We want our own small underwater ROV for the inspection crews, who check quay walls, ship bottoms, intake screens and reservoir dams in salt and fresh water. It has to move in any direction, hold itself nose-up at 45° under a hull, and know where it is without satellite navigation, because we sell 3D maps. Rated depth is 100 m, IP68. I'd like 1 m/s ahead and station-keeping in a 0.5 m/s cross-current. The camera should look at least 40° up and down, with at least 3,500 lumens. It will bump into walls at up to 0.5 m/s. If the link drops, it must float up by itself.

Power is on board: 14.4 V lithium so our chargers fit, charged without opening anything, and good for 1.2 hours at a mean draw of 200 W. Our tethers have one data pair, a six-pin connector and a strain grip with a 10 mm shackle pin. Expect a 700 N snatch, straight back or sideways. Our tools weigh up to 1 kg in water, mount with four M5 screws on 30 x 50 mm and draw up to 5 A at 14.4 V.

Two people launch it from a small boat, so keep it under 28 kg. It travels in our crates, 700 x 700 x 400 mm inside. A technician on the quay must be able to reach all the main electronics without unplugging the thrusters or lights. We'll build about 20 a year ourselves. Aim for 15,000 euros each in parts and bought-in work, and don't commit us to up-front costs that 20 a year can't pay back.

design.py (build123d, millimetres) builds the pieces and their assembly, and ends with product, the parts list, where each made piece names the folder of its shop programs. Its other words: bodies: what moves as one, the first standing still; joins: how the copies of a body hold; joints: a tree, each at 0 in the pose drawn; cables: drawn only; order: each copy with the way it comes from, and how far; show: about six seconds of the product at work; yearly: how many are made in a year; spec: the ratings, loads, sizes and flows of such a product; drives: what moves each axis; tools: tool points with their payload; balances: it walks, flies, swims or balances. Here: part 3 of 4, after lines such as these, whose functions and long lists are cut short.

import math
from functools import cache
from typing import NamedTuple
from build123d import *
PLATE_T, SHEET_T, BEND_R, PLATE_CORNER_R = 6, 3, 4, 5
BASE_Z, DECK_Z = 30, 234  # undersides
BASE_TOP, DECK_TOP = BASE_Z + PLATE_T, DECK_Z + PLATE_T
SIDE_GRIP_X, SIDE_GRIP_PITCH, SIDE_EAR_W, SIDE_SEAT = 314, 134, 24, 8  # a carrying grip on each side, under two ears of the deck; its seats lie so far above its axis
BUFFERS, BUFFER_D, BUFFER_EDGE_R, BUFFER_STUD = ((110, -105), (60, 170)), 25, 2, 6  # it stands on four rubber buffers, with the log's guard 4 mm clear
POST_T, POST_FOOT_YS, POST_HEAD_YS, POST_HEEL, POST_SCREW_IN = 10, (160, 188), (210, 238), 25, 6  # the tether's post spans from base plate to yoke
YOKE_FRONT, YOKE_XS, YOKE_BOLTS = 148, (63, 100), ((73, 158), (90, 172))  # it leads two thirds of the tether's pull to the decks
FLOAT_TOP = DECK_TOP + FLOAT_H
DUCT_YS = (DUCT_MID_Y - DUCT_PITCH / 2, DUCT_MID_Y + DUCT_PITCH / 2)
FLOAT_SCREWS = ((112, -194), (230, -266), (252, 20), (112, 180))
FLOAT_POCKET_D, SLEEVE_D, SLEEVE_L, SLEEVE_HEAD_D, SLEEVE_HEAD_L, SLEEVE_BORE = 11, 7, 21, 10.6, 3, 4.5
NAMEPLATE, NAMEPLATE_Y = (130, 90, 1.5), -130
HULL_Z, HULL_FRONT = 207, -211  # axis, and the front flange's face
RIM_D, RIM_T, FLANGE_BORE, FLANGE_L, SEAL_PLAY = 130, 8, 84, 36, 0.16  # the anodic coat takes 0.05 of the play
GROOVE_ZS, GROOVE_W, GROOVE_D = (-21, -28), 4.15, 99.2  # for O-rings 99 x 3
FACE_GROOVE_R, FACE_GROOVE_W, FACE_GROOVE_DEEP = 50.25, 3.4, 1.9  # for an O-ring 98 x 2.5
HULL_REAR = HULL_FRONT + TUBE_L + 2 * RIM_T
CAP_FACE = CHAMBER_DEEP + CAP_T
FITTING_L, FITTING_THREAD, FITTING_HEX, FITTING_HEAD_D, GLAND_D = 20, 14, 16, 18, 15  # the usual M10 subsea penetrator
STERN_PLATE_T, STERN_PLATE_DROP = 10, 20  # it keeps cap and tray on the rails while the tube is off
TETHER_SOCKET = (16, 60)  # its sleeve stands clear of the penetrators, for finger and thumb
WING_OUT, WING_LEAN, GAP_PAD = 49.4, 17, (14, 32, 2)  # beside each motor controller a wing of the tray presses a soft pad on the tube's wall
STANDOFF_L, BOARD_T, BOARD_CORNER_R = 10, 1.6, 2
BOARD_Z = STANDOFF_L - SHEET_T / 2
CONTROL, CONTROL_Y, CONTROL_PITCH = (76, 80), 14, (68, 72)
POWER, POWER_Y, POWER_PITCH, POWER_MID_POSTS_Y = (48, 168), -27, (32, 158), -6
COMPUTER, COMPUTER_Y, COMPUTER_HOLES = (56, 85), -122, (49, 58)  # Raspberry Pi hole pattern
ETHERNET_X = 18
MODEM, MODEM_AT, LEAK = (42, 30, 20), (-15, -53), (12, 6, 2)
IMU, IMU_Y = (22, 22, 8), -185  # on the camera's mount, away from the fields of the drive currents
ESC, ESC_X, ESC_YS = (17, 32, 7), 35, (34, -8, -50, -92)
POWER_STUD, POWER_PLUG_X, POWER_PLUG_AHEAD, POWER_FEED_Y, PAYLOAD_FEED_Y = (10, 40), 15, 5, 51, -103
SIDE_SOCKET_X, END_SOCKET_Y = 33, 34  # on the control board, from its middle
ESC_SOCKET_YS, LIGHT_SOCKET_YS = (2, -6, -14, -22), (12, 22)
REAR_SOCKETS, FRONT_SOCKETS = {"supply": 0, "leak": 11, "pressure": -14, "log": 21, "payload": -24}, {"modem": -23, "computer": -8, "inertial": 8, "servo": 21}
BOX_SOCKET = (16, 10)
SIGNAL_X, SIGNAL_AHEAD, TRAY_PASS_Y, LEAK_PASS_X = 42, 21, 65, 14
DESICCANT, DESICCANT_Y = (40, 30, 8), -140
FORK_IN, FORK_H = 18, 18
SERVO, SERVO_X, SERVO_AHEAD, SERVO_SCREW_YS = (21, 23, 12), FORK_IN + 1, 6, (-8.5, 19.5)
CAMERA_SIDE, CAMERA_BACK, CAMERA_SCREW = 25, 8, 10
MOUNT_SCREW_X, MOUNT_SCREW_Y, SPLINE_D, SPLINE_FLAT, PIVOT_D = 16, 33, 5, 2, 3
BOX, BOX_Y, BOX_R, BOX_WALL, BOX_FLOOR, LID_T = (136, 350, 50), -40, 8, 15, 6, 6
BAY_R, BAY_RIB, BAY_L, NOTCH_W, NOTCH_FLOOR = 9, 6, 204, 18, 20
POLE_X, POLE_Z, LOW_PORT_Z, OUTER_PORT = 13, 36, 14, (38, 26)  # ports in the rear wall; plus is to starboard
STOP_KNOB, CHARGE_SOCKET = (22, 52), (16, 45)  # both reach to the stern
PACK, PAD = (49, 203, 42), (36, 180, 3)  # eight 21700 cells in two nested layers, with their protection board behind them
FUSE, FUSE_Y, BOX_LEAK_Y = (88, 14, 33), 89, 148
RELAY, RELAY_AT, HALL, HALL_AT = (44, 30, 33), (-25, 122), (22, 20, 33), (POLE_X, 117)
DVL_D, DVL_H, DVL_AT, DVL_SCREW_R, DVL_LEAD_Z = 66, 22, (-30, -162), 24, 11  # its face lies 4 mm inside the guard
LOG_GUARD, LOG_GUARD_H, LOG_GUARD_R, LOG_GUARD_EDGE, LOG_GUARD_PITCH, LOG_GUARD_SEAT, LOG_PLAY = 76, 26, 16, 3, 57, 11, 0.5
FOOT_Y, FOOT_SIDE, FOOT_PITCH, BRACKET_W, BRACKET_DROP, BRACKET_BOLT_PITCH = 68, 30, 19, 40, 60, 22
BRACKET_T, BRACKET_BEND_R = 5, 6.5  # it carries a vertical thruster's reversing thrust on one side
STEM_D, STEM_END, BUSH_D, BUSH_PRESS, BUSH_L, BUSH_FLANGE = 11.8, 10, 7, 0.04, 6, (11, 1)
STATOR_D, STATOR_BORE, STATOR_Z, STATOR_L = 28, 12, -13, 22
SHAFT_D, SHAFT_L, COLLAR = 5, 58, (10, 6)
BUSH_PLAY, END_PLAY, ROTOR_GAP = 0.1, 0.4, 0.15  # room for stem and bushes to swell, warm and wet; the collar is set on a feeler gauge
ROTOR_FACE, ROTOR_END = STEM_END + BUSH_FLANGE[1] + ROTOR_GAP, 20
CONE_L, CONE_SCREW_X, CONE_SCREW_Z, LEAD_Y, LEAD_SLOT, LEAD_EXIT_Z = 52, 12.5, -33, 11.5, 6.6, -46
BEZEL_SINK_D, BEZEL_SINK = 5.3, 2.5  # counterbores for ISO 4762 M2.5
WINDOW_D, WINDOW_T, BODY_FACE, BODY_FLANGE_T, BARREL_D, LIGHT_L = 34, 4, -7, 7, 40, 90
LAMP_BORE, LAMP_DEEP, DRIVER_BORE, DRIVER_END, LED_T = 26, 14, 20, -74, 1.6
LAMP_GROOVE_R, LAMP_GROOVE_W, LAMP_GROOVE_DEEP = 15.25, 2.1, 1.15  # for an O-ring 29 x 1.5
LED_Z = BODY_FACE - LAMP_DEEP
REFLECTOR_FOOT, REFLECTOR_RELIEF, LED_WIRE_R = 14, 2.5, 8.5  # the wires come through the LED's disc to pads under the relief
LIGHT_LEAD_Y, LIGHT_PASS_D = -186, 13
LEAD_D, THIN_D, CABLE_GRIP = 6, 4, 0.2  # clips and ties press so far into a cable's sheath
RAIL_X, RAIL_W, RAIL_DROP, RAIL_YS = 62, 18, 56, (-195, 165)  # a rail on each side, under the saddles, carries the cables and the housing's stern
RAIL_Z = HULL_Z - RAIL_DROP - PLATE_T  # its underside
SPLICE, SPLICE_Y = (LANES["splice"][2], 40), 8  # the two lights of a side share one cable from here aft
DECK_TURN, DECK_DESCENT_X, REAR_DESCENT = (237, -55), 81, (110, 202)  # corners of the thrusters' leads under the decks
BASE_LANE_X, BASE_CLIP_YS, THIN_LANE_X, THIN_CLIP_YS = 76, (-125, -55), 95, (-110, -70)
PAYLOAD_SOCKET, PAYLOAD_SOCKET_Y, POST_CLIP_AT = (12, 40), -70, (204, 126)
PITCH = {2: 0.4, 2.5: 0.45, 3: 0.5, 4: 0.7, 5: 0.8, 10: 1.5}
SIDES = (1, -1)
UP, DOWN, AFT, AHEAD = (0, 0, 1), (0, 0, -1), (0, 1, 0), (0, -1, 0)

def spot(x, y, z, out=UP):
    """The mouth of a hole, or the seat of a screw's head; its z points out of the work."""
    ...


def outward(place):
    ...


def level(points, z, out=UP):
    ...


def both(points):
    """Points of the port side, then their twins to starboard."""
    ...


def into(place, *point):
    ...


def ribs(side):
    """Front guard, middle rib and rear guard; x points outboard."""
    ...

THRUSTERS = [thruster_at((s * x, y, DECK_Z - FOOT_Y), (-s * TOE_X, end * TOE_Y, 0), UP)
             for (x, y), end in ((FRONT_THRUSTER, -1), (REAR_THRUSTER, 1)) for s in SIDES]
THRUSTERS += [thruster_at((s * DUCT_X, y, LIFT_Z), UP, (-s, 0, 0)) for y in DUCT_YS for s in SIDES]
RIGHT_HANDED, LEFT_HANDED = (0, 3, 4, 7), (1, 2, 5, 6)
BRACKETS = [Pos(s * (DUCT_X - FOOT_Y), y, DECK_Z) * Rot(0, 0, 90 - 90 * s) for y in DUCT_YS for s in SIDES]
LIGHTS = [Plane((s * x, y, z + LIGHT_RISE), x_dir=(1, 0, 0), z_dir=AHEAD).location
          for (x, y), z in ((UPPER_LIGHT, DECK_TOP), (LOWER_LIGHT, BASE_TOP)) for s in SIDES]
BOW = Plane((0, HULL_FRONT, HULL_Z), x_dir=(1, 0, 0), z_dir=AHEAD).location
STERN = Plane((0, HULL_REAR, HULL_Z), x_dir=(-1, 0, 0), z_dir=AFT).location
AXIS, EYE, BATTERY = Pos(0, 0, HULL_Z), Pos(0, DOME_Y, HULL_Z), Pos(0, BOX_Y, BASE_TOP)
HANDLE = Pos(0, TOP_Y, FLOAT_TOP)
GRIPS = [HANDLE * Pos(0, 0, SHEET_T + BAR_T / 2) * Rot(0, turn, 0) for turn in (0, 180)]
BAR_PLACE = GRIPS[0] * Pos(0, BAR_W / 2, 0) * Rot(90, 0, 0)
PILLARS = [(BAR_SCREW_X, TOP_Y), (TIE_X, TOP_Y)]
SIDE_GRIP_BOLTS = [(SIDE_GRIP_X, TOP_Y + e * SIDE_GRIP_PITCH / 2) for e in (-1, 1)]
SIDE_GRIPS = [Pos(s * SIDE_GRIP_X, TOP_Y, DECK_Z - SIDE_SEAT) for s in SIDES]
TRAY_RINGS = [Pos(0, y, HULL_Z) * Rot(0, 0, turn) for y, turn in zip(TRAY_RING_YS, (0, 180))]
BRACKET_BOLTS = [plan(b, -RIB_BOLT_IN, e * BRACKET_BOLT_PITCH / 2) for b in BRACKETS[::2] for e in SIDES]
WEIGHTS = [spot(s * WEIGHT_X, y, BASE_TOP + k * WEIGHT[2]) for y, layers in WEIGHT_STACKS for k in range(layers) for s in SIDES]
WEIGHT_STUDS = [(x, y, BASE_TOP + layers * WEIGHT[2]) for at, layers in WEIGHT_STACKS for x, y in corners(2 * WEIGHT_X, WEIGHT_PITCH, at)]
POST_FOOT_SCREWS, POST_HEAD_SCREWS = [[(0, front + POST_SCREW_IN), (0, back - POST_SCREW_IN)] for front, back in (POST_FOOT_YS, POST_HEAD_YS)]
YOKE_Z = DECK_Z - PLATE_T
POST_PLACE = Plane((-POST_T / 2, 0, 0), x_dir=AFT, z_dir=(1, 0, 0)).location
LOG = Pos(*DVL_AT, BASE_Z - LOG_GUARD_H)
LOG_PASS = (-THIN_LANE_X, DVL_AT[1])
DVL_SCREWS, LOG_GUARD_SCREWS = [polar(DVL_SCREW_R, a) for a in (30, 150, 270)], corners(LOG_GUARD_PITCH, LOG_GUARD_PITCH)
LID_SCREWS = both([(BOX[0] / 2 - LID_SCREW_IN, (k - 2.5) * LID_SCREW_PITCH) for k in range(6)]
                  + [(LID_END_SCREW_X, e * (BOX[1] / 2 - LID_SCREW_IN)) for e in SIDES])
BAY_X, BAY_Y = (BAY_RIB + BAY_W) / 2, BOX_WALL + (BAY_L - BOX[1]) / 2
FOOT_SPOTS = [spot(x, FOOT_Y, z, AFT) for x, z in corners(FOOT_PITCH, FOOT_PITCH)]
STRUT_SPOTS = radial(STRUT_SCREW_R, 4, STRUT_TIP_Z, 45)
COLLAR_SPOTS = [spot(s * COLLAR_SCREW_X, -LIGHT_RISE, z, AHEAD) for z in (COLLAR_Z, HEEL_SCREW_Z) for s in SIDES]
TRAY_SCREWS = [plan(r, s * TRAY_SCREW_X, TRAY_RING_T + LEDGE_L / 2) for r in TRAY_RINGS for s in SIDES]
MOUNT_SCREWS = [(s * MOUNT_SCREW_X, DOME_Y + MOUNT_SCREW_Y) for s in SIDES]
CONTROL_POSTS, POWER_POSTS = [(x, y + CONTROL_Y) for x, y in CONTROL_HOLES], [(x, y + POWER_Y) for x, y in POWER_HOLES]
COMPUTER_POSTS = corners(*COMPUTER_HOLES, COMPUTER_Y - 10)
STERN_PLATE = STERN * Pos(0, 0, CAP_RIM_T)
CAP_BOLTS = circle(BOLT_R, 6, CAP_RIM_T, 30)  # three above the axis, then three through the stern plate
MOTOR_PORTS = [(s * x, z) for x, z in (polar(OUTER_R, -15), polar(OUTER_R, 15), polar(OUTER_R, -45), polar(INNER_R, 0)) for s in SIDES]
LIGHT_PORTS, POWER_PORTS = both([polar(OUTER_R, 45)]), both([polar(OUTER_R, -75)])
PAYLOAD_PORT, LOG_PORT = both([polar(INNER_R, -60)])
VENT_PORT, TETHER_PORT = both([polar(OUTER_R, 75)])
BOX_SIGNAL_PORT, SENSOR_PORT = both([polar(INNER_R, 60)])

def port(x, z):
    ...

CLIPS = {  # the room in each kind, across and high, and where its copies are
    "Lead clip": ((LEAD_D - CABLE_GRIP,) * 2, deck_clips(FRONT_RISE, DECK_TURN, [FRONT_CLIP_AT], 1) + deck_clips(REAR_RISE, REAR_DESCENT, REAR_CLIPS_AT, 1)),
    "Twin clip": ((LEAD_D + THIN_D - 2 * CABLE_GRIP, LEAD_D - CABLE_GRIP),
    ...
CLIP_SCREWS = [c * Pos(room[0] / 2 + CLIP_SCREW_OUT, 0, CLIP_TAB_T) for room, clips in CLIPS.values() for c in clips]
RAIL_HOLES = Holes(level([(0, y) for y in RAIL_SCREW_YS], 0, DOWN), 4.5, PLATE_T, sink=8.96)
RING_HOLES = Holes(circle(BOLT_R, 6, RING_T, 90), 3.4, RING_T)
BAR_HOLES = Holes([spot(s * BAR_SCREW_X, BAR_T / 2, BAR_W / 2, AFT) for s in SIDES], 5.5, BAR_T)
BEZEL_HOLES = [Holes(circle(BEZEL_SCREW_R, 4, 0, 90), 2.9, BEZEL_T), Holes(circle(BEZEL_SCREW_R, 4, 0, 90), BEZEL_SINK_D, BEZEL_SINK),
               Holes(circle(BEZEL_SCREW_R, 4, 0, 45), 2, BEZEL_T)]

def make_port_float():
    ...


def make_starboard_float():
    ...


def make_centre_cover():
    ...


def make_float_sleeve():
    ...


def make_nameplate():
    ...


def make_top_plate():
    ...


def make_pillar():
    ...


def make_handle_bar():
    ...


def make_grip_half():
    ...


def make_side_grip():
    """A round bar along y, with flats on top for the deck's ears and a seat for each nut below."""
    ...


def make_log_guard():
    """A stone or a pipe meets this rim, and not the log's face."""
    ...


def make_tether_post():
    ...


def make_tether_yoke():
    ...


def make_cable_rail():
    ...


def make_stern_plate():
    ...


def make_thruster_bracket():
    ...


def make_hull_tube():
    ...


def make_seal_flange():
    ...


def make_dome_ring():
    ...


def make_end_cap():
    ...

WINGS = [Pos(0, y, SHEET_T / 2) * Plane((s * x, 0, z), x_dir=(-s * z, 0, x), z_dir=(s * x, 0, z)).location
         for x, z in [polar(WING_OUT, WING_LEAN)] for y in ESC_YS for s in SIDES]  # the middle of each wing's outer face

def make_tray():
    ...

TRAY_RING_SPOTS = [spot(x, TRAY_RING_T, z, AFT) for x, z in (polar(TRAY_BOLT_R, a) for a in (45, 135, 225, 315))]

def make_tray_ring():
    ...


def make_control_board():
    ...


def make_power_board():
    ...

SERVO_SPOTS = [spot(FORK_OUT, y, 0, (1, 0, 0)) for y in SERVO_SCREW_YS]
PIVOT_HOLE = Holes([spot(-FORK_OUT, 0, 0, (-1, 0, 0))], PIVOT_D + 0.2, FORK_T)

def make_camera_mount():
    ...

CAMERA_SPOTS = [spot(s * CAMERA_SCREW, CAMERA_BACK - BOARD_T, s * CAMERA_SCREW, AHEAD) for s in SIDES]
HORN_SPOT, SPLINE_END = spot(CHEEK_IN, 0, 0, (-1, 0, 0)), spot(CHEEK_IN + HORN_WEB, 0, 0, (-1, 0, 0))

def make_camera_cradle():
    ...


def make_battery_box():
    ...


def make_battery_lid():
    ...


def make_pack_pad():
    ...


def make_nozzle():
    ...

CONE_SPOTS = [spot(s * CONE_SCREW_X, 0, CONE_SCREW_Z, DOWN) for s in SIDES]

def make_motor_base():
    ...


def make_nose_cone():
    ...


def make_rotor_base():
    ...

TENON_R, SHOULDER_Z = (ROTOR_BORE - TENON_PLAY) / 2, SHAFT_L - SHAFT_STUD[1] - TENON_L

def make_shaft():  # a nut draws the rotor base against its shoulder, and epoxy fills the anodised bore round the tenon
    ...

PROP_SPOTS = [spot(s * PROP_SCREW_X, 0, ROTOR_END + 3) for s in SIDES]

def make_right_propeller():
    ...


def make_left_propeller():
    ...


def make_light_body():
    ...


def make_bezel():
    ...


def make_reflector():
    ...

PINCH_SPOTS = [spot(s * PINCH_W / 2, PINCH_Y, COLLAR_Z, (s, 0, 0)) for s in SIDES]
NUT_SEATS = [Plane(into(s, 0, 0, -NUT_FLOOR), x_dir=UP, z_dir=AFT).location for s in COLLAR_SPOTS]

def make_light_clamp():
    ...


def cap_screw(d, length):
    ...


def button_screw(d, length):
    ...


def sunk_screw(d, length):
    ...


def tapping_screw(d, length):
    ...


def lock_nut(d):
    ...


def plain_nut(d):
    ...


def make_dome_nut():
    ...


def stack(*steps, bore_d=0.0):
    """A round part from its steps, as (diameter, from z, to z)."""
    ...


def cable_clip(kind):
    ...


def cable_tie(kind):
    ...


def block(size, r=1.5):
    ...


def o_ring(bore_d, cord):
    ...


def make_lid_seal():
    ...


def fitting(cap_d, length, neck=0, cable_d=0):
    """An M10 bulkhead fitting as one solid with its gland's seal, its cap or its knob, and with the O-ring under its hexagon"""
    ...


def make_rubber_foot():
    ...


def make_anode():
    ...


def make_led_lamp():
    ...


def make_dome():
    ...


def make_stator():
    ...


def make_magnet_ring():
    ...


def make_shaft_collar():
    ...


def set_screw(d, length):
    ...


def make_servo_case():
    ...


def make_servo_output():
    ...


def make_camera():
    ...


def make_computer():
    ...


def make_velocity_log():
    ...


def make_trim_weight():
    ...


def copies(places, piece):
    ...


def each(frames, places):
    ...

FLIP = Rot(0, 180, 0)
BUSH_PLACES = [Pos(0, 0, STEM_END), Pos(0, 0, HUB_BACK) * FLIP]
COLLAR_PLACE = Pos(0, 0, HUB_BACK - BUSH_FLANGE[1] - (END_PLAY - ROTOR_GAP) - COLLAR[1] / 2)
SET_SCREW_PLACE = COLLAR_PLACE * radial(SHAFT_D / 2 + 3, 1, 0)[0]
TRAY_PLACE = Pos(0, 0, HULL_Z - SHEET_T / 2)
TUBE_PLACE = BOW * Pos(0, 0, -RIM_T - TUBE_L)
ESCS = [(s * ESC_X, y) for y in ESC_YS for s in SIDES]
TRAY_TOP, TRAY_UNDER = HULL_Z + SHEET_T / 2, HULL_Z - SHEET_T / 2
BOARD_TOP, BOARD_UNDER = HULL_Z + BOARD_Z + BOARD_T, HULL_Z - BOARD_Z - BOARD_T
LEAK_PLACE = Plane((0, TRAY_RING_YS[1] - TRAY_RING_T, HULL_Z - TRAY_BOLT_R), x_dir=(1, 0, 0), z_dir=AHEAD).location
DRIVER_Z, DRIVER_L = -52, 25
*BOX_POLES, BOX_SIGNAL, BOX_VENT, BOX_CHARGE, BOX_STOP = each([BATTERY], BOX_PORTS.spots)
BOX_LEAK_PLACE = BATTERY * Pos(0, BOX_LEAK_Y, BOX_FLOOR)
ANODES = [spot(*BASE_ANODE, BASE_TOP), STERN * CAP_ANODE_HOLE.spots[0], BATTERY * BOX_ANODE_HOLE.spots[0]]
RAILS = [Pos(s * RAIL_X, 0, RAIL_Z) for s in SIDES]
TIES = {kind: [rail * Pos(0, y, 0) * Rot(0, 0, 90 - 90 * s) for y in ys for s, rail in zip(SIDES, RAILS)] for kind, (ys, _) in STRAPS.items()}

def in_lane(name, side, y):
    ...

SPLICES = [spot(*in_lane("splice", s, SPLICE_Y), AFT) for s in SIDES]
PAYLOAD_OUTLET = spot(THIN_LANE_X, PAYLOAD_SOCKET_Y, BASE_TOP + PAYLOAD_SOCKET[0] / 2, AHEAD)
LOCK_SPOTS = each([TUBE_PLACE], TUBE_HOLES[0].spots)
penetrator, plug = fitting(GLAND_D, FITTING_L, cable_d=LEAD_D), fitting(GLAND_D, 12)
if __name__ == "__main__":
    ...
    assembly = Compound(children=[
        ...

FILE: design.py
        POST_PLACE * make_tether_post(),  # Tether post-1
        Pos(0, 0, YOKE_Z) * make_tether_yoke(),  # Tether yoke-1
        *copies(level(POST_HEAD_SCREWS, DECK_Z), sunk_screw(5, 16)),  # Post screw, thread lock
        *copies(level(both(YOKE_BOLTS), DECK_TOP), sunk_screw(5, 20)),  # Yoke bolt
        *copies(level(both(YOKE_BOLTS), YOKE_Z, DOWN), lock_nut(5)),  # Yoke nut
        *copies(SIDE_GRIPS, make_side_grip()),  # Side grip
        *copies(level(both(SIDE_GRIP_BOLTS), DECK_TOP), sunk_screw(5, 30)),  # Side grip bolt
        *copies(level(both(SIDE_GRIP_BOLTS), DECK_Z - 2 * SIDE_SEAT, DOWN), lock_nut(5)),  # Side grip nut
        *copies(RAILS, make_cable_rail()),  # Cable rail
        *copies(each(RAILS, RAIL_HOLES.spots), sunk_screw(4, 16)),  # Rail screw, thread lock
        STERN_PLATE * make_stern_plate(),  # Stern plate-1
        *copies(level(both(BUFFERS), BASE_Z, DOWN), make_rubber_foot()),  # Rubber foot
        *copies(ANODES, make_anode()),  # Anode
        *copies(WEIGHTS, make_trim_weight()),  # Trim weight
        *copies([spot(x, y, BASE_Z, DOWN) for x, y, _ in WEIGHT_STUDS], button_screw(5, 40)),  # Weight screw, thread lock
        *copies([spot(*s) for s in WEIGHT_STUDS], lock_nut(5)),  # Weight nut
        *copies(CLIPS["Lead clip"][1], cable_clip("Lead clip")),  # Lead clip
        *copies(CLIPS["Twin clip"][1], cable_clip("Twin clip")),  # Twin clip

        *copies(CLIPS["Small clip"][1], cable_clip("Small clip")),  # Small clip
        *copies(CLIPS["Socket clip"][1], cable_clip("Socket clip")),  # Socket clip
        *copies(CLIP_SCREWS, cap_screw(3, 8)),  # Clip screw
        *copies(TIES["Lead tie"], cable_tie("Lead tie")),  # Lead tie
        *copies(TIES["Splice tie"], cable_tie("Splice tie")),  # Splice tie
        *copies(TIES["Rail tie"], cable_tie("Rail tie")),  # Rail tie
        *copies(TIES["Loom tie"], cable_tie("Loom tie")),  # Loom tie
        PAYLOAD_OUTLET * stack((PAYLOAD_SOCKET[0], 0, PAYLOAD_SOCKET[1])),  # Payload socket-1
        LOG * make_velocity_log(),  # Velocity log-1
        *copies(each([LOG], level(DVL_SCREWS, LOG_GUARD_H + PLATE_T)), sunk_screw(3, 12)),  # Log screw
        LOG * make_log_guard(),  # Log guard-1
        *copies(each([LOG], level(LOG_GUARD_SCREWS, LOG_GUARD_H - LOG_GUARD_SEAT, DOWN)), cap_screw(4, 16)),  # Guard screw, thread lock

        Pos(0, 0, DECK_TOP) * make_port_float(),  # Port float-1
        Pos(0, 0, DECK_TOP) * make_starboard_float(),  # Starboard float-1
        Pos(0, 0, DECK_TOP) * make_centre_cover(),  # Centre cover-1
        *copies(level(both(FLOAT_SCREWS), DECK_TOP), make_float_sleeve()),  # Float sleeve
        *copies(level(both(FLOAT_SCREWS), DECK_TOP + SLEEVE_L + SLEEVE_HEAD_L), cap_screw(4, 30)),  # Float screw
        Pos(0, NAMEPLATE_Y, FLOAT_TOP) * make_nameplate(),  # Nameplate-1
        HANDLE * make_top_plate(),  # Top plate-1
        BAR_PLACE * make_handle_bar(),  # Handle bar-1
        *copies(GRIPS, make_grip_half()),  # Grip half
        *copies(level(both(PILLARS), DECK_TOP), make_pillar()),  # Pillar
        *copies(level(both(PILLARS), DECK_Z, DOWN), button_screw(5, 16)),  # Pillar screw, thread lock
        *copies(each([BAR_PLACE], BAR_HOLES.spots), button_screw(5, 16)),  # Handle screw, thread lock
        *copies(level(both(PILLARS[1:]), FLOAT_TOP + SHEET_T + 5), set_screw(5, 20)),  # Pillar stud, thread lock
        *copies(level(both(PILLARS[1:]), FLOAT_TOP + SHEET_T), make_dome_nut()),  # Dome nut

        TUBE_PLACE * make_hull_tube(),  # Hull tube-1
        *copies([BOW, STERN], make_seal_flange()),  # Seal flange
        *copies(each([BOW, STERN], [Pos(0, 0, z - GROOVE_W / 2) for z in GROOVE_ZS]), o_ring(99, 3)),  # Radial O-ring
        *copies(each([BOW, STERN], [Pos(0, 0, -FACE_GROOVE_DEEP / 2)]), o_ring(98, 2.5)),  # Face O-ring
        *copies(LOCK_SPOTS, button_screw(3, 10)),  # Flange lock screw
        BOW * make_dome(),  # Dome-1
        BOW * make_dome_ring(),  # Dome ring-1
        *copies(each([BOW], RING_HOLES.spots), button_screw(3, 16)),  # Dome screw
        STERN * make_end_cap(),  # End cap-1
        *copies(each([STERN], CAP_BOLTS[:3]), cap_screw(3, 16)),  # End cap screw
        *copies([s * Pos(0, 0, STERN_PLATE_T) for s in each([STERN], CAP_BOLTS[3:])], cap_screw(3, 25)),  # Stern plate screw
        *copies([port(*p) for p in MOTOR_PORTS + LIGHT_PORTS], penetrator),  # Cable penetrator
        *copies([port(*p) for p in POWER_PORTS] + BOX_POLES, penetrator),  # Power penetrator
        *copies(each(LIGHTS, [Pos(0, 0, -LIGHT_L) * FLIP]) + [port(*p) for p in (LOG_PORT, BOX_SIGNAL_PORT, PAYLOAD_PORT)] + [BOX_SIGNAL], fitting(GLAND_D, FITTING_L, cable_d=THIN_D)),  # Small penetrator
        port(*TETHER_PORT) * fitting(*TETHER_SOCKET, neck=FITTING_L + 5),  # Tether socket-1
        port(*SENSOR_PORT) * plug,  # Pressure sensor-1
        *copies([port(*VENT_PORT), BOX_VENT], plug),  # Vent plug
        TRAY_PLACE * make_tray(),  # Tray-1
        *copies(each([TRAY_PLACE], WINGS), block(GAP_PAD, 0.5)),  # Gap pad
        *copies(TRAY_RINGS, make_tray_ring()),  # Tray ring
        *copies(each(TRAY_RINGS[1:], TRAY_RING_SPOTS), cap_screw(3, 12)),  # Tray ring screw
        *copies(level(TRAY_SCREWS, TRAY_TOP), tapping_screw(2.9, 9.5)),  # Tray screw
        *copies(level(CONTROL_POSTS, TRAY_UNDER) + level(POWER_POSTS, TRAY_TOP, DOWN), stack((4.2, 0, STANDOFF_L), bore_d=3)),  # Board standoff
        *copies(level(COMPUTER_POSTS, TRAY_UNDER), stack((4.2, 0, STANDOFF_L), bore_d=2.5)),  # Computer standoff
        AXIS * Pos(0, CONTROL_Y, BOARD_Z) * make_control_board(),  # Control board-1
        AXIS * Pos(0, POWER_Y, -BOARD_Z) * FLIP * make_power_board(),  # Power board-1
        *copies(level(CONTROL_POSTS, BOARD_TOP) + level(POWER_POSTS, BOARD_UNDER, DOWN), cap_screw(3, 8)),  # Board screw
        AXIS * Pos(0, COMPUTER_Y, BOARD_Z) * make_computer(),  # Computer-1
        *copies(level(COMPUTER_POSTS, BOARD_TOP), cap_screw(2.5, 8)),  # Computer screw
        Pos(*MODEM_AT, TRAY_TOP) * block(MODEM),  # Tether modem-1
        Pos(0, IMU_Y, HULL_Z + FORK_H / 2) * block(IMU),  # Inertial unit-1
        Pos(0, DESICCANT_Y, TRAY_UNDER) * FLIP * block(DESICCANT, 4),  # Desiccant-1
        *copies([LEAK_PLACE, BOX_LEAK_PLACE], block(LEAK)),  # Leak probe
        *copies([Pos(x, y, TRAY_UNDER) * FLIP for x, y in ESCS], block(ESC)),  # Motor controller
        EYE * make_camera_mount(),  # Camera mount-1
        *copies(level(MOUNT_SCREWS, HULL_Z + FORK_H / 2), cap_screw(3, 12)),  # Mount screw
        EYE * make_servo_case(),  # Tilt servo case-1
        EYE * make_servo_output(),  # Tilt servo output-1
        *copies([EYE * s * Pos(0, 0, 2) for s in SERVO_SPOTS], tapping_screw(2.2, 6.5)),  # Servo screw
        EYE * PIVOT_HOLE.spots[0] * FLIP * stack((PIVOT_D, 0, 10)),  # Pivot pin-1
        EYE * make_camera_cradle(),  # Camera cradle-1
        EYE * make_camera(),  # Camera-1
        EYE * HORN_SPOT * cap_screw(2, 6),  # Horn screw, thread lock-1
        *copies(each([EYE], CAMERA_SPOTS), tapping_screw(2.2, 6.5)),  # Camera screw

        BATTERY * make_battery_box(),  # Battery box-1
        BATTERY * Pos(0, 0, BOX[2]) * make_battery_lid(),  # Battery lid-1
        BATTERY * Pos(0, 0, BOX[2] - FACE_GROOVE_DEEP / 2) * make_lid_seal(),  # Lid O-ring-1
        *copies(each([BATTERY], level(LID_SCREWS, BOX[2] + LID_T)), button_screw(4, 16)),  # Lid screw
        *copies(each([BATTERY], level(both([(BAY_X, BAY_Y)]), BOX_FLOOR)), block(PACK, BAY_R)),  # Battery pack
        *copies(each([BATTERY], level(both([(BAY_X, BAY_Y)]), BOX[2] - PAD[2])), make_pack_pad()),  # Pack pad
        BATTERY * Pos(0, FUSE_Y, BOX_FLOOR) * block(FUSE),  # Fuse block-1
        BATTERY * Pos(*RELAY_AT, BOX_FLOOR) * block(RELAY),  # Main contactor-1
        BATTERY * Pos(*HALL_AT, BOX_FLOOR) * block(HALL),  # Current sensor-1
        BOX_STOP * fitting(*STOP_KNOB, neck=FITTING_L + 5),  # Stop switch-1
        BOX_CHARGE * fitting(*CHARGE_SOCKET, neck=FITTING_L),  # Charge socket-1

        *copies(THRUSTERS, make_nozzle()),  # Nozzle
        *copies(each(THRUSTERS, FOOT_SPOTS), stack((4, -6, 0), bore_d=3)),  # Foot insert
        *copies(THRUSTERS, make_motor_base()),  # Motor base
        *copies(each(THRUSTERS, STRUT_SPOTS), tapping_screw(2.9, 9.5)),  # Strut screw
        *copies(each(THRUSTERS, BUSH_PLACES), stack((BUSH_D + BUSH_PRESS, -BUSH_L, 0), (BUSH_FLANGE[0], 0, BUSH_FLANGE[1]), bore_d=SHAFT_D + BUSH_PLAY)),  # Bearing bush
        *copies(THRUSTERS, make_stator()),  # Motor stator
        *copies(THRUSTERS, make_magnet_ring()),  # Motor rotor
        *copies(THRUSTERS, make_rotor_base()),  # Rotor base
        *copies(each(THRUSTERS, [Pos(0, 0, ROTOR_FACE - SHOULDER_Z)]), make_shaft()),  # Shaft
        *copies(each(THRUSTERS, [Pos(0, 0, ROTOR_END)]), plain_nut(3)),  # Rotor nut, thread lock
        *copies(each(THRUSTERS, [COLLAR_PLACE]), make_shaft_collar()),  # Shaft collar
        *copies(each(THRUSTERS, [SET_SCREW_PLACE]), set_screw(3, 3)),  # Collar screw, thread lock
        *copies(THRUSTERS, make_nose_cone()),  # Nose cone
        *copies(each(THRUSTERS, CONE_SPOTS), tapping_screw(2.9, 13)),  # Cone screw
        *copies([THRUSTERS[k] for k in RIGHT_HANDED], make_right_propeller()),  # Right propeller
        *copies([THRUSTERS[k] for k in LEFT_HANDED], make_left_propeller()),  # Left propeller
        *copies(each(THRUSTERS, PROP_SPOTS), cap_screw(3, 8)),  # Hub screw, thread lock
        *copies([s * Pos(0, 0, PLATE_T) for s in each(THRUSTERS[:4], FOOT_SPOTS)], sunk_screw(3, 12)),  # Thruster screw, thread lock
        *copies(BRACKETS, make_thruster_bracket()),  # Thruster bracket
        *copies([s * Pos(0, 0, BRACKET_T) for s in each(THRUSTERS[4:], FOOT_SPOTS)], cap_screw(3, 10)),  # Bracket screw, thread lock
        *copies(level(both(BRACKET_BOLTS), DECK_TOP), sunk_screw(5, 20)),  # Bracket bolt
        *copies(level(both(BRACKET_BOLTS), DECK_Z - BRACKET_T, DOWN), lock_nut(5)),  # Bracket nut

        *copies(LIGHTS, make_light_body()),  # Light body
        *copies(LIGHTS, make_bezel()),  # Bezel
        *copies([s * Pos(0, 0, -BEZEL_SINK) for s in each(LIGHTS, BEZEL_HOLES[0].spots)], cap_screw(2.5, 8)),  # Bezel screw
        *copies(LIGHTS, stack((WINDOW_D, BODY_FACE, BODY_FACE + WINDOW_T))),  # Light window
        *copies(each(LIGHTS, [Pos(0, 0, BODY_FACE - LAMP_GROOVE_DEEP / 2)]), o_ring(29, 1.5)),  # Window O-ring
        *copies(each(LIGHTS, [Pos(0, 0, LED_Z + LED_T)]), make_reflector()),  # Reflector
        *copies(each(LIGHTS, [Pos(0, 0, LED_Z)]), make_led_lamp()),  # LED lamp
        *copies(each(LIGHTS, [Pos(0, 0, DRIVER_Z)]), stack((DRIVER_BORE - 0.3, 0, DRIVER_L))),  # Lamp driver
        *copies(LIGHTS, make_light_clamp()),  # Light clamp
        *copies(each(LIGHTS, PINCH_SPOTS[:1]), cap_screw(3, 16)),  # Pinch screw
        *copies(each(LIGHTS, PINCH_SPOTS[1:]), lock_nut(3)),  # Pinch nut
        *copies([s * Pos(0, 0, PLATE_T) for s in each(LIGHTS, COLLAR_SPOTS)], button_screw(4, 14)),  # Light foot screw, thread lock
        *copies(each(LIGHTS, NUT_SEATS), plain_nut(4)),  # Light foot nut
        *copies(SPLICES, stack((SPLICE[0], 0, SPLICE[1]), bore_d=LEAD_D)),  # Light splice
    ])


# ================================================================ order of assembly
def named(piece, first, count=1):
    return [f"{piece}-{first + k}" for k in range(count)]


def of(piece, unit, count=1):
    """The copies of a piece that belong to one thruster, light or side."""
    return named(piece, unit * count + 1, count)


def put(names, way=None, travel=30):
    step = {"put": [names] if isinstance(names, str) else names}
    return step | {"from": [round(v, 6) for v in way], "travel": travel} if way is not None else step


def put_round(names, *moves):
    return {"put": names, "path": [[round(v, 3) for v in m] for m in moves]}


def one_by_one(names, places, travel=15):
    return [put(n, outward(p), travel) for n, p in zip(names, places)]


def group(name, steps, way, travel):
    return [{"group": name, "steps": steps}, put("@" + name, way, travel)]


def propeller_of(k):
    return f"Right propeller-{RIGHT_HANDED.index(k) + 1}" if k in RIGHT_HANDED else f"Left propeller-{LEFT_HANDED.index(k) + 1}"


def thruster_steps(k):
    t = THRUSTERS[k]
    fore, foot = outward(t), Plane(t).y_dir
    upper_bush, lower_bush = of("Bearing bush", k, 2)
    steps = [put(of("Motor base", k)), put(upper_bush, fore), put(lower_bush, -fore), put(of("Motor stator", k), fore),
             *group(f"rotor {k + 1}", [put(of("Rotor base", k)), put(of("Shaft", k), -fore), put(of("Rotor nut, thread lock", k), fore),
                                       put(of("Motor rotor", k), -fore, 60)], fore, 60),
             put(of("Shaft collar", k), -fore), put(of("Collar screw, thread lock", k), outward(t * SET_SCREW_PLACE), 25),
             put(of("Nose cone", k), -fore), put(of("Cone screw", k, 2), -fore, 60),
             put(propeller_of(k), fore, 50), put(of("Hub screw, thread lock", k, 2), fore),
             *group(f"nozzle {k + 1}", [put(of("Nozzle", k)), put(of("Foot insert", k, 4), foot)], fore, 60),
             *one_by_one(of("Strut screw", k, 4), each([t], STRUT_SPOTS))]
    if k >= 4:
        steps += [put(of("Thruster bracket", k - 4), foot), put(of("Bracket screw, thread lock", k - 4, 4), foot)]
    return steps


def light_steps(k):
    return [put(of("Light body", k)), put(of("Small penetrator", k), AFT), put(of("Lamp driver", k), AHEAD, 60), put(of("LED lamp", k), AHEAD),
            put(of("Reflector", k), AHEAD), put(of("Window O-ring", k), AHEAD), put(of("Light window", k), AHEAD), put(of("Bezel", k), AHEAD),
            put(of("Bezel screw", k, 4), AHEAD), *group(f"light clamp {k + 1}", [put(of("Light clamp", k)), put(of("Light foot nut", k, 4), UP, 14)], AFT, 50),
            put(of("Pinch screw", k), (1, 0, 0)), put(of("Pinch nut", k), (-1, 0, 0))]


CLIP_NAMES = [name for kind, (_, places) in CLIPS.items() for name in named(kind, 1, len(places))]
TIE_NAMES = [name for kind, places in TIES.items() for name in named(kind, 1, len(places))]


def clip_steps(kind, numbers, *moves):
    """The clips go over their cables, and then their screws."""
    clips = [f"{kind}-{n}" for n in numbers]
    return [put_round(clips, *moves), put_round([f"Clip screw-{CLIP_NAMES.index(c) + 1}" for c in clips], *moves)]


def deck_steps(n, deck):
    steps, bolts = [put(deck), put(of("Deck grommet", n), UP)], of("Bracket bolt", n, 4)
    for k in range(n, 8, 2):
        steps += group(f"thruster {k + 1}", thruster_steps(k), DOWN, 40)
        at = 2 * (k // 2 - 2)
        steps += [put(of("Thruster screw, thread lock", k, 4), UP)] if k < 4 else [put(bolts[at:at + 2], UP), put(of("Bracket nut", n, 4)[at:at + 2], DOWN)]
    return steps + [*clip_steps("Lead clip", [n + 1], (0, 0, -16), (40 * SIDES[n], 20, 0), (0, 0, -140)),
                    *clip_steps("Lead clip", [n + 3, n + 5], (0, 0, -12), (-70 * SIDES[n], 10, 0), (0, 0, -140)),
                    put(of("Pillar", n, 2), UP), put(of("Pillar screw, thread lock", n, 2), DOWN), put(of("Pillar stud, thread lock", n), UP)]


def flange_steps(k, out):
    inward = -Vector(out)
    return [put(of("Seal flange", k)), *[put(ring, inward) for ring in of("Radial O-ring", k, 2)], put(of("Face O-ring", k), out)]


BATTERY_STEPS = [
    put("Battery box-1"), put(["Small penetrator-8", "Vent plug-2"], AFT), put(named("Power penetrator", 3, 2), AFT), put(["Stop switch-1", "Charge socket-1"], AFT),
    put("Anode-3", (-1, 0, 0)), put([*named("Battery pack", 1, 2), "Fuse block-1", "Main contactor-1", "Current sensor-1", "Leak probe-2"], UP, 60), put("Lid O-ring-1", UP),
    *group("lid", [put("Battery lid-1"), put(named("Pack pad", 1, 2), DOWN)], UP, 30), put(named("Lid screw", 1, len(LID_SCREWS)), UP)]
CAMERA_STEPS = [
    put("Camera mount-1"), put("Camera cradle-1", AHEAD, 40), put(["Tilt servo case-1", "Tilt servo output-1"], (1, 0, 0)), put(named("Servo screw", 1, 2), (1, 0, 0)),
    put_round(["Horn screw, thread lock-1"], (-10, 0, 0), (0, -25, 0)), put("Pivot pin-1", (-1, 0, 0)), put("Camera-1", UP), put(named("Camera screw", 1, 2), AHEAD)]
TRAY_STEPS = [
    put("Tray-1"), *one_by_one(named("Gap pad", 1, len(WINGS)), WINGS), put(named("Board standoff", 1, 4) + named("Computer standoff", 1, 4), DOWN), put(named("Board standoff", 5, 6), UP),
    put([*named("Motor controller", 1, 8), "Desiccant-1"], DOWN), put("Power board-1", DOWN), put(named("Board screw", 5, 6), DOWN),
    put(["Control board-1", "Computer-1", "Tether modem-1"], UP), put(named("Board screw", 1, 4) + named("Computer screw", 1, 4), UP),
    put("Tray ring-1", AHEAD, 50), put(named("Tray screw", 1, 2), UP), *group("camera", CAMERA_STEPS, AHEAD, 30), put(named("Mount screw", 1, 2), UP),
    put("Inertial unit-1", UP)]
CAP_STEPS = [put("End cap-1"), put(["Anode-2", "Pressure sensor-1"], AFT), put("Vent plug-1", AFT), put("Tether socket-1", AFT)]
STERN_STEPS = [
    *flange_steps(1, AFT), put("Tray ring-2", AHEAD), put(named("Tray ring screw", 1, 4), AHEAD), put("Leak probe-1", AHEAD),
    *group("tray", TRAY_STEPS, AHEAD, 40), put(named("Tray screw", 3, 2), UP), *group("end cap", CAP_STEPS, AFT, 30), put(named("End cap screw", 1, 3), AFT),
    put("Stern plate-1", DOWN, 60), put(named("Stern plate screw", 1, 3), AFT)]
BOW_STEPS = [*flange_steps(0, AHEAD), put("Dome-1", AHEAD), put("Dome ring-1", AHEAD, 60), put(named("Dome screw", 1, 6), AHEAD)]
TUBE_STEPS = [put("Hull tube-1"), *group("bow", BOW_STEPS, AHEAD, 70), *one_by_one(named("Flange lock screw", 4, 3), LOCK_SPOTS[3:])]
CORE_STEPS = [  # the clamps' screws stay slack until the tube is in
    put("Cable rail-1"), put(named("Saddle", 1, 2), UP, 20), put("Cable rail-2", DOWN, 20), *[put(of("Rail screw, thread lock", n, 3)[:2], DOWN, 20) for n in range(2)],
    put(named("Liner", 1, 2), UP, 100), *group("stern", STERN_STEPS, UP, 120), put([of("Rail screw, thread lock", n, 3)[2] for n in range(2)], DOWN, 20),
    *[step for k in range(2) for step in group(f"clamp {k + 1}", [put(of("Hull clamp", k)), put(f"Liner-{k + 3}", DOWN, 70)], UP, 80)],
    put(named("Hull clamp screw", 1, 4), UP, 40)]
HANDLE_STEPS = [put("Handle bar-1"), put("Grip half-1", UP), put("Grip half-2", DOWN)]
RIB_NAMES = (("Port guard-1", "Middle rib-1", "Rear guard-1"), ("Starboard guard-1", "Middle rib-2", "Rear guard-2"))

ORDER = [
    put("Base plate-1"), put("Velocity log-1", DOWN), put(named("Log screw", 1, 3), UP), put("Log guard-1", DOWN), put(named("Guard screw, thread lock", 1, 4), DOWN),
    put(named("Rubber foot", 1, 4), DOWN), put(named("Weight screw, thread lock", 1, len(WEIGHT_STUDS)), DOWN, 45), put(["Log grommet-1", "Anode-1"], UP),
    *[put(of("Trim weight", k, 2), UP, 40) for k in range(len(WEIGHTS) // 2)], put(named("Weight nut", 1, len(WEIGHT_STUDS)), UP, 20),
    *group("battery", BATTERY_STEPS, UP, 60), *group("core", CORE_STEPS, UP, 70), put(named("Base screw, thread lock", 1, 8), DOWN)]
for n, (side, deck) in enumerate(zip(SIDES, ("Port deck-1", "Starboard deck-1"))):
    ORDER += [*group(f"deck {n + 1}", deck_steps(n, deck), UP, 180), put(of("Saddle screw, thread lock", n, 4), UP),
              *[put(name, Plane(place).x_dir, 150) for name, place in zip(RIB_NAMES[n], ribs(side))],
              put(of("Deck bolt", n, 6), UP), put_round(of("Deck nut", n, 6)[:2], (0, 0, -8), Plane(ribs(side)[0]).y_dir * -80 * side),
              put(of("Deck nut", n, 6)[2:], DOWN, 8), put(of("Foot bolt", n, 6), DOWN), put(of("Foot nut", n, 6), UP, 10),
              put(of("Side grip", n), DOWN), put(of("Side grip bolt", n, 2), UP), put(of("Side grip nut", n, 2), DOWN)]
for k in range(4):
    ORDER += [{"group": f"light {k + 1}", "steps": light_steps(k)}, put_round([f"@light {k + 1}"], (0, 0, 10), (0, -130, 0)), put(of("Light foot screw, thread lock", k, 4), DOWN, 16)]
ORDER += [
    # Wiring, with the tray in the open: each penetrator comes with its cable, the inner ring first.
    put([*named("Cable penetrator", 7, 2), *named("Small penetrator", 5, 3)], AFT), put([*named("Cable penetrator", 1, 6), *named("Cable penetrator", 9, 2), *named("Power penetrator", 1, 2)], AFT),
    put(named("Light splice", 1, 2), DOWN, 20), put("Payload socket-1", UP), {"put": TIE_NAMES, "in_place": "tied"},
    *clip_steps("Twin clip", [1, 3, 5, 7], (0, 0, -40), (220, 0, 0)), *clip_steps("Twin clip", [2, 4, 6, 8], (0, 0, -40), (-220, 0, 0)),
    *clip_steps("Small clip", [1, 3], (0, 0, 25), (260, 0, 0)), *clip_steps("Small clip", [2, 4, 5, 6], (0, 0, 25), (-260, 0, 0)), *clip_steps("Socket clip", [1], (0, 0, 25), (260, 0, 0)),
    put("Tether yoke-1", AFT, 60), put(named("Yoke bolt", 1, 4), UP), put(named("Yoke nut", 1, 4), DOWN, 10),
    put("Tether post-1", AFT, 90), put(named("Base screw, thread lock", 9, 2), DOWN), put(named("Post screw, thread lock", 1, 2), UP), *clip_steps("Small clip", [7], (15, 0, 0), (0, 100, 0)),
    # The tube goes on last, from ahead, and carries no lead; it comes off the same way for service.
    *group("tube", TUBE_STEPS, AHEAD, 360), *one_by_one(named("Flange lock screw", 1, 3), LOCK_SPOTS),
    put(["Port float-1", "Starboard float-1"], UP, 100), put(named("Float sleeve", 1, 8), UP, 80), put(named("Float screw", 1, 8), UP, 90),
    put("Centre cover-1", UP, 100), put("Nameplate-1", UP), put("Top plate-1", UP), put(named("Dome nut", 1, 2), UP),
    *group("handle", HANDLE_STEPS, UP, 30), put(named("Handle screw, thread lock", 1, 2), UP)]


# ================================================================ cables
PORT_MOUTH_Y, UNDER_DECK, ON_BASE = HULL_REAR + CAP_FACE - FITTING_THREAD, DECK_Z - LEAD_D / 2, BASE_TOP + THIN_D / 2
TURN_YS = {"front": 187, "rear": 184, "front lift": 186, "rear lift": 195, "lights": 194, "thin": 195, "power": 184}  # behind the cap the cables cross in layers


def lead(d, *points, first="frame"):
    """A cable along straight runs, with bends of 3.5 diameters' radius."""
    p = [Vector(q) for q in points]
    ways = [(b - a).normalized() for a, b in zip(p, p[1:])]
    marks = [(p[0], ways[0])]
    for corner, a, b in zip(p[1:], ways, ways[1:]):
        back = 3.5 * d * math.tan(math.radians(a.get_angle(b) / 2))
        marks += [(corner - a * back, a), (corner + b * back, b)]
    marks.append((p[-1], ways[-1]))
    marks = [m for k, m in enumerate(marks) if k == 0 or (m[0] - marks[k - 1][0]).length > 0.6]
    return {"d": d, "finish": "black rubber", "through": [["frame" if k else first, [round(v, 2) for v in at], [round(v, 4) for v in way]] for k, (at, way) in enumerate(marks)]}


def cores(count, d, *points, across=(1, 0, 0)):
    """Single wires side by side."""
    return [lead(d, *[Vector(p) + Vector(across) * (d + 0.1) * (k - (count - 1) / 2) for p in points]) for k in range(count)]


def to_port(at, start, turn_y):
    """From beside the housing, round behind the cap and through a penetrator."""
    x, z = at[0], HULL_Z + at[1]
    return [(start.X, turn_y, start.Z), (x, turn_y, z), (x, PORT_MOUTH_Y, z)]


def inboard(at, *points):
    """From a fitting's inner end, through the cap's chamber and into the flange's bore; heights from the housing's axis."""
    inward = min(1, (FLANGE_BORE / 2 - 5.5) / math.hypot(*at))
    start = ((at[0], PORT_MOUTH_Y, at[1]), (at[0], PORT_MOUTH_Y - 4.5, at[1]), (at[0] * inward, HULL_REAR - 4, at[1] * inward))
    return [(x, y, HULL_Z + z) for x, y, z in (*start, *points)]


def onto_board(x, y, height):
    return [(x, CONTROL_Y + y, HULL_Z + height), (x, CONTROL_Y + y, BOARD_TOP)]


def in_box(*points):
    return [into(BATTERY, *p) for p in points]

def battery_leads():
    """Packs -> fuse block; plus on through the contactor, minus through the current sensor."""
    wall, pack_end, fuse_in, fuse_out = BOX[1] / 2 - FITTING_THREAD, BAY_Y + PACK[1] / 2, FUSE_Y - FUSE[1] / 2, FUSE_Y + FUSE[1] / 2
    (outer_x, outer_z), sensor_end, cables = OUTER_PORT, HALL_AT[1] + HALL[1] / 2, []
    for s, (_, y), (_, along, _) in zip(SIDES, (HALL_AT, RELAY_AT), (HALL, RELAY)):
        cables += [*cores(2, 4.5, *in_box((s * BAY_X, pack_end, outer_z), (s * BAY_X, fuse_in, outer_z))),
                   lead(6, *in_box((s * POLE_X, fuse_out, POLE_Z), (s * POLE_X, y - along / 2, POLE_Z))),
                   lead(6, *in_box((s * POLE_X, y + along / 2, POLE_Z), (s * POLE_X, wall, POLE_Z))),
                   lead(1.2, *in_box((s * BAY_X, pack_end, POLE_Z), (s * BAY_X, pack_end + 14, POLE_Z), (s * BAY_X, pack_end + 24, BOX[2] - 6), (s * BAY_X, BOX_LEAK_Y - 7 - 2 * s, BOX[2] - 6),
                                     (POLE_X + 9, BOX_LEAK_Y + 1 - 2 * s, POLE_Z + 6), (POLE_X + 9, BOX_LEAK_Y + 1 - 2 * s, LOW_PORT_Z + 7),
                                     (POLE_X + 2 * s, BOX_LEAK_Y + 5, LOW_PORT_Z + 2), (POLE_X + 2 * s, wall, LOW_PORT_Z + 2)))]  # thermistor
    return cables + [
        lead(1.5, *in_box((-outer_x, fuse_out, outer_z), (-outer_x, RELAY_AT[1] - RELAY[1] / 2, outer_z))),  # return of the contactor's control
        *cores(2, 1.5, *in_box((-outer_x, RELAY_AT[1] + RELAY[1] / 2, outer_z), (-outer_x, wall, outer_z))),
        *cores(2, 2.5, *in_box((outer_x, fuse_out, outer_z), (outer_x, wall, outer_z))),
        lead(2, *in_box((POLE_X, sensor_end, LOW_PORT_Z - 1), (POLE_X, wall, LOW_PORT_Z - 1))),
        lead(1, *in_box((0, BOX_LEAK_Y, BOX_FLOOR + LEAK[2]), (0, BOX_LEAK_Y, LOW_PORT_Z - 1), (POLE_X - 3, BOX_LEAK_Y + 5, LOW_PORT_Z - 1), (POLE_X - 3, wall, LOW_PORT_Z - 1)))]


def along_rail(name, side, y, at):
    """From y to the rail's end, and on to a port; the thin cable leaves the others inboard."""
    end = in_lane(name, side, RAIL_YS[1] - 3)
    return [in_lane(name, side, y), end, *to_port(at, end - Vector(6 * side, 0, 2) * (name == "thin"), TURN_YS[name])]


def cable_list():
    # Cap and tray are one unit that stays in the frame, so no lead flexes in service. With the tube drawn off ahead, every fuse, plug and stud lies open.
    # Each lead parts at its board or motor controller, and leaves through its M10 port with its penetrator still on it.
    # The power cores' lugs and the payload's plugs are too large for a port: they go on after their lead has passed it.
    # So do the PH 3, 4 and 5 housings of lights, pressure sensor and battery box: their crimped contacts pass bare, and latch into them inside.
    cables, (turn_x, cross_y) = battery_leads(), DECK_TURN
    for k, (t, at) in enumerate(zip(THRUSTERS, MOTOR_PORTS)):
        s, pair = SIDES[k % 2], k // 2
        rise, descent = into(t, 0, FOOT_Y - LEAD_D / 2, LEAD_EXIT_Z), (s * DECK_DESCENT_X, cross_y)
        way = ([rise, (s * turn_x, cross_y, UNDER_DECK), (*descent, UNDER_DECK), (*descent, RAIL_Z - 6), *along_rail("front", s, SPLICE_Y - 8, at)],
               [rise, (s * REAR_DESCENT[0], REAR_DESCENT[1], UNDER_DECK), *to_port(at, Vector(s * 88, 0, HULL_Z + at[1]), TURN_YS["rear"])],
               *[[in_lane(name, s, y) - Vector(0, 0, 4), *along_rail(name, s, y + 25, at)] for name, y in zip(("front lift", "rear lift"), DUCT_YS)])[pair]
        cables.append(lead(LEAD_D, into(t, 0, LEAD_Y, STATOR_Z), into(t, 0, LEAD_Y, LEAD_EXIT_Z - 1), *way))
        (x, z), y = ((35, -28), (40, -24), (30, -33), (30, -24))[pair], ESC_YS[(2, 0, 3, 1)[pair]]
        gate = ((27, -26), (33, -19), (20, -32), (22, -16))[pair]
        cables.append(lead(4, *inboard(at, (s * gate[0], 72, gate[1]), (s * x, 58, z), (s * x, y + 6, z), (s * x, y + 6, -SHEET_T / 2 - ESC[2]))))
    for k, (x, y) in enumerate(ESCS):
        s, row = SIDES[k % 2], k // 2
        plug_y, hole_y, middle = y - POWER_PLUG_AHEAD, y - SIGNAL_AHEAD, TRAY_UNDER - ESC[2] / 2
        cables += cores(2, 3, (x + s * 2, plug_y, TRAY_UNDER - ESC[2]), (x + s * 2, plug_y, BOARD_UNDER - 11), (s * POWER_PLUG_X, plug_y, BOARD_UNDER - 11),
                        (s * POWER_PLUG_X, plug_y, BOARD_UNDER), across=AFT)
        cables.append(lead(1.2, (s * SIGNAL_X, y - ESC[1] / 2, middle), (s * SIGNAL_X, hole_y, middle), (s * SIGNAL_X, hole_y, HULL_Z + 18 + 2 * row),
                           *onto_board(s * SIDE_SOCKET_X, ESC_SOCKET_YS[row], 18 + 2 * row)))
    joints = [into(splice, 0, 0, SPLICE[1] / 2) for splice in SPLICES]
    for k, light in enumerate(LIGHTS):
        s, low, tail = SIDES[k % 2], k // 2, into(light, 0, 0, FITTING_THREAD - LIGHT_L)
        (x, z), end = LIGHT_PORTS[k % 2], SPLICES[k % 2].position + Vector(0, 0, 2.3 - 4.6 * low)
        beside, first = (LEAD_D + THIN_D) / 2, into(CLIPS["Twin clip"][1][0], LEAD_D / 2, 16, 0)
        way = ([(tail.X, LIGHT_LEAD_Y, tail.Z), (tail.X, LIGHT_LEAD_Y, DECK_Z - 18), (s * first.X, first.Y, UNDER_DECK), (s * (turn_x + beside), cross_y + beside, UNDER_DECK),
                (s * (DECK_DESCENT_X + 7), cross_y + beside, UNDER_DECK), (s * (DECK_DESCENT_X + 7), cross_y + beside, end.Z), (end.X, SPLICE_Y - 6, end.Z)],
               [(tail.X, -151, tail.Z), (s * 145, -151, ON_BASE + 3), (s * BASE_LANE_X, -151, ON_BASE + 1), (s * BASE_LANE_X, -133, ON_BASE), (s * BASE_LANE_X, -32, ON_BASE), (s * BASE_LANE_X, -20, end.Z - 3), (end.X, SPLICE_Y - 4, end.Z)])[low]
        cables += [lead(4, tail, *way, end), *cores(3, 1.1, end, joints[k % 2]),
                   *cores(3, 1.5, tail, into(light, 0, 0, DRIVER_Z)),
                   *[lead(1.5, into(light, e * LED_WIRE_R, 0, DRIVER_Z + DRIVER_L), into(light, e * LED_WIRE_R, 0, LED_Z + LED_T)) for e in SIDES],
                   *cores(3, 1.3, *inboard((x, z + 0.7 - 1.4 * low), (s * 27, 66, 25 - 5 * low)), *onto_board(s * SIDE_SOCKET_X, LIGHT_SOCKET_YS[low], 25 - 5 * low))]
    for s, trunk, light_port, pole, at in zip(SIDES, joints, LIGHT_PORTS, BOX_POLES, POWER_PORTS):
        start = into(pole, 0, 0, -FITTING_THREAD)
        cables += [lead(LEAD_D, trunk, in_lane("splice", s, SPLICE_Y + SPLICE[1] + 5), *along_rail("lights", s, 80, light_port)), lead(LEAD_D, start, *to_port(at, start, TURN_YS["power"])),
                   lead(LEAD_D, *inboard(at, (at[0], 84, -32), (s * POWER_STUD[0], POWER_STUD[1], -32), (s * POWER_STUD[0], POWER_STUD[1], BOARD_UNDER - HULL_Z)))]
    modem_top, leak, signal = SHEET_T / 2 + MODEM[2], into(LEAK_PLACE, 0, 0, LEAK[2]), into(BOX_SIGNAL, 0, 0, -FITTING_THREAD)
    log, outlet, (post_y, post_z), on_post = into(LOG, -DVL_D / 2, 0, DVL_LEAD_Z), PAYLOAD_OUTLET.position, POST_CLIP_AT, (POST_T + THIN_D) / 2
    return cables + [
        lead(THIN_D, log, (*LOG_PASS, log.Z), (*LOG_PASS, BASE_TOP + 22), (-THIN_LANE_X, -136, BASE_TOP + 18), (-THIN_LANE_X, -121, ON_BASE), (-THIN_LANE_X, -50, ON_BASE),
             *along_rail("thin", -1, -50, LOG_PORT)),
        lead(THIN_D, outlet, (outlet.X, -50, outlet.Z), *along_rail("thin", 1, -50, PAYLOAD_PORT)),
        lead(THIN_D, signal, (signal.X, post_y, signal.Z), (signal.X, post_y, post_z - 40), (on_post, post_y, post_z - 10), *to_port(BOX_SIGNAL_PORT, Vector(on_post, 0, post_z + 10), post_y)),
        lead(3, *inboard(LOG_PORT, (-8, 76, 22), (-3, 50, 36), (-3, MODEM_AT[1], 36), (-3, MODEM_AT[1], modem_top))),
        lead(3, *inboard(TETHER_PORT, (-10, 60, 37), (-18, MODEM_AT[1], 36), (-18, MODEM_AT[1], modem_top))),
        lead(1.5, *inboard((LOG_PORT[0], LOG_PORT[1] - 2.5), (-6, 84, 8), (REAR_SOCKETS["log"], 70, 20)), *onto_board(REAR_SOCKETS["log"], END_SOCKET_Y, 20)),
        *cores(2, 1.3, *inboard(PAYLOAD_PORT, (4, 80, -24), (4, 62, -33), (4, 40, -35), (0, PAYLOAD_FEED_Y + 12, -33), (0, PAYLOAD_FEED_Y, -33), (0, PAYLOAD_FEED_Y, BOARD_UNDER - HULL_Z))),
        lead(1, *inboard((PAYLOAD_PORT[0], PAYLOAD_PORT[1] + 1.5), (2, 90, -4), (-14, 80, 6), (REAR_SOCKETS["payload"], 70, 14), (REAR_SOCKETS["payload"], 60, 20)), *onto_board(REAR_SOCKETS["payload"], END_SOCKET_Y, 20)),
        lead(2, *inboard((PAYLOAD_PORT[0], PAYLOAD_PORT[1] + 3), (6, 80, 26), (6, 60, 38), (6, COMPUTER_Y + 50, 38), (6, COMPUTER_Y + 50, BOARD_TOP + 7 - HULL_Z),
                         (6, COMPUTER_Y + COMPUTER[1] / 2, BOARD_TOP + 7 - HULL_Z))),  # USB
        lead(2.5, *inboard(BOX_SIGNAL_PORT, (BOX_SOCKET[0], 72, 27)), *onto_board(*BOX_SOCKET, 27)),
        lead(2, *inboard(SENSOR_PORT, (REAR_SOCKETS["pressure"], 70, 18)), *onto_board(REAR_SOCKETS["pressure"], END_SOCKET_Y, 18)),
        *cores(2, 1.8, (0, POWER_FEED_Y, BOARD_UNDER), (0, POWER_FEED_Y, HULL_Z - 28), (0, TRAY_PASS_Y, HULL_Z - 28), (0, TRAY_PASS_Y, HULL_Z + 28),
               *onto_board(REAR_SOCKETS["supply"], END_SOCKET_Y, 28)),
        lead(1, leak, (0, TRAY_PASS_Y, leak.Z), (LEAK_PASS_X, TRAY_PASS_Y, HULL_Z - 38), (LEAK_PASS_X, TRAY_PASS_Y, HULL_Z + 18), *onto_board(REAR_SOCKETS["leak"], END_SOCKET_Y, 18)),
        lead(3, (ETHERNET_X, COMPUTER_Y + COMPUTER[1] / 2, BOARD_TOP + 7), (ETHERNET_X, MODEM_AT[1] + 8, BOARD_TOP + 7), (MODEM_AT[0] + MODEM[0] / 2, MODEM_AT[1] + 8, BOARD_TOP + 7)),
        lead(2, (-8, COMPUTER_Y + 15, BOARD_TOP), (-8, COMPUTER_Y + 15, HULL_Z + 30), *onto_board(FRONT_SOCKETS["computer"], -END_SOCKET_Y, 30)),
        lead(1.5, (-27, MODEM_AT[1] + 8, HULL_Z + modem_top), (-27, MODEM_AT[1] + 8, HULL_Z + 28), *onto_board(FRONT_SOCKETS["modem"], -END_SOCKET_Y, 28)),
        lead(1.5, (FRONT_SOCKETS["inertial"], IMU_Y, HULL_Z + FORK_H / 2 + IMU[2]), (FRONT_SOCKETS["inertial"], IMU_Y, HULL_Z + 28),
             *onto_board(FRONT_SOCKETS["inertial"], -END_SOCKET_Y, 28)),
        *cores(3, 1.1, into(EYE, 30, SERVO[1] - SERVO_AHEAD, 0), into(EYE, 30, 28, 0), into(EYE, 30, 36, 26), (30, -45, HULL_Z + 26), *onto_board(FRONT_SOCKETS["servo"], -END_SOCKET_Y, 26)),
        lead(1.5, into(EYE, 0, CAMERA_BACK - BOARD_T / 2, CAMERA_SIDE / 2), into(EYE, 0, CAMERA_BACK - BOARD_T / 2, 24),
             into(EYE, 0, -8, 24), into(EYE, 0, -8, 36), into(EYE, 0, 20, 36), into(EYE, 0, 40, 32),  # a loop for the tilt
             (0, COMPUTER_Y - 37, HULL_Z + 32), (0, COMPUTER_Y - 37, BOARD_TOP), first="camera")]


# ================================================================ product
ALU, ALU_SHEET, A4 = "aluminium 6061-T6", "aluminium 5052-H32", "stainless steel 316"
ANODISED, BLACK, YELLOW = "black anodised", "black plastic", "#d9d22f paint"


def made(name, material, finish, **more):
    return {name: {"folder": name.lower().replace(" ", "_"), "material": material, "finish": finish, **more}}


def stainless(size, *names):
    return {n: {"bought": size, "material": A4, "finish": "stainless steel"} for n in names}


def unit(name, what, grams, finish=BLACK, **more):
    return {name: {"bought": what, "grams": grams, "finish": finish, **more}}


def tapped(spots, d, depth):
    return [{"male": False, "d": d, "pitch": PITCH[d], "from": list(s.position), "to": list(into(s, 0, 0, -depth))} for s in spots]


def stud(d, length):
    return [{"male": True, "d": d, "pitch": PITCH[d], "from": [0, 0, 0], "to": [0, 0, -length]}]


def bulkhead(name, what, finish=ANODISED, grams=14):
    return unit(name, what + ", M10, anodised, with its O-ring", grams, finish, threads=stud(10, FITTING_THREAD))


def seal(name, size):
    return {name: {"bought": size, "material": "rubber NBR", "finish": "black rubber"}}


MOTOR_NAME = "frameless sensorless brushless outrunner motor 2818, 9 teeth, 12 poles, potted to run flooded, 16 V 300 W"
SERVO_NAME = "micro servo 5 V 0.25 N m, metal gears, with potentiometer"
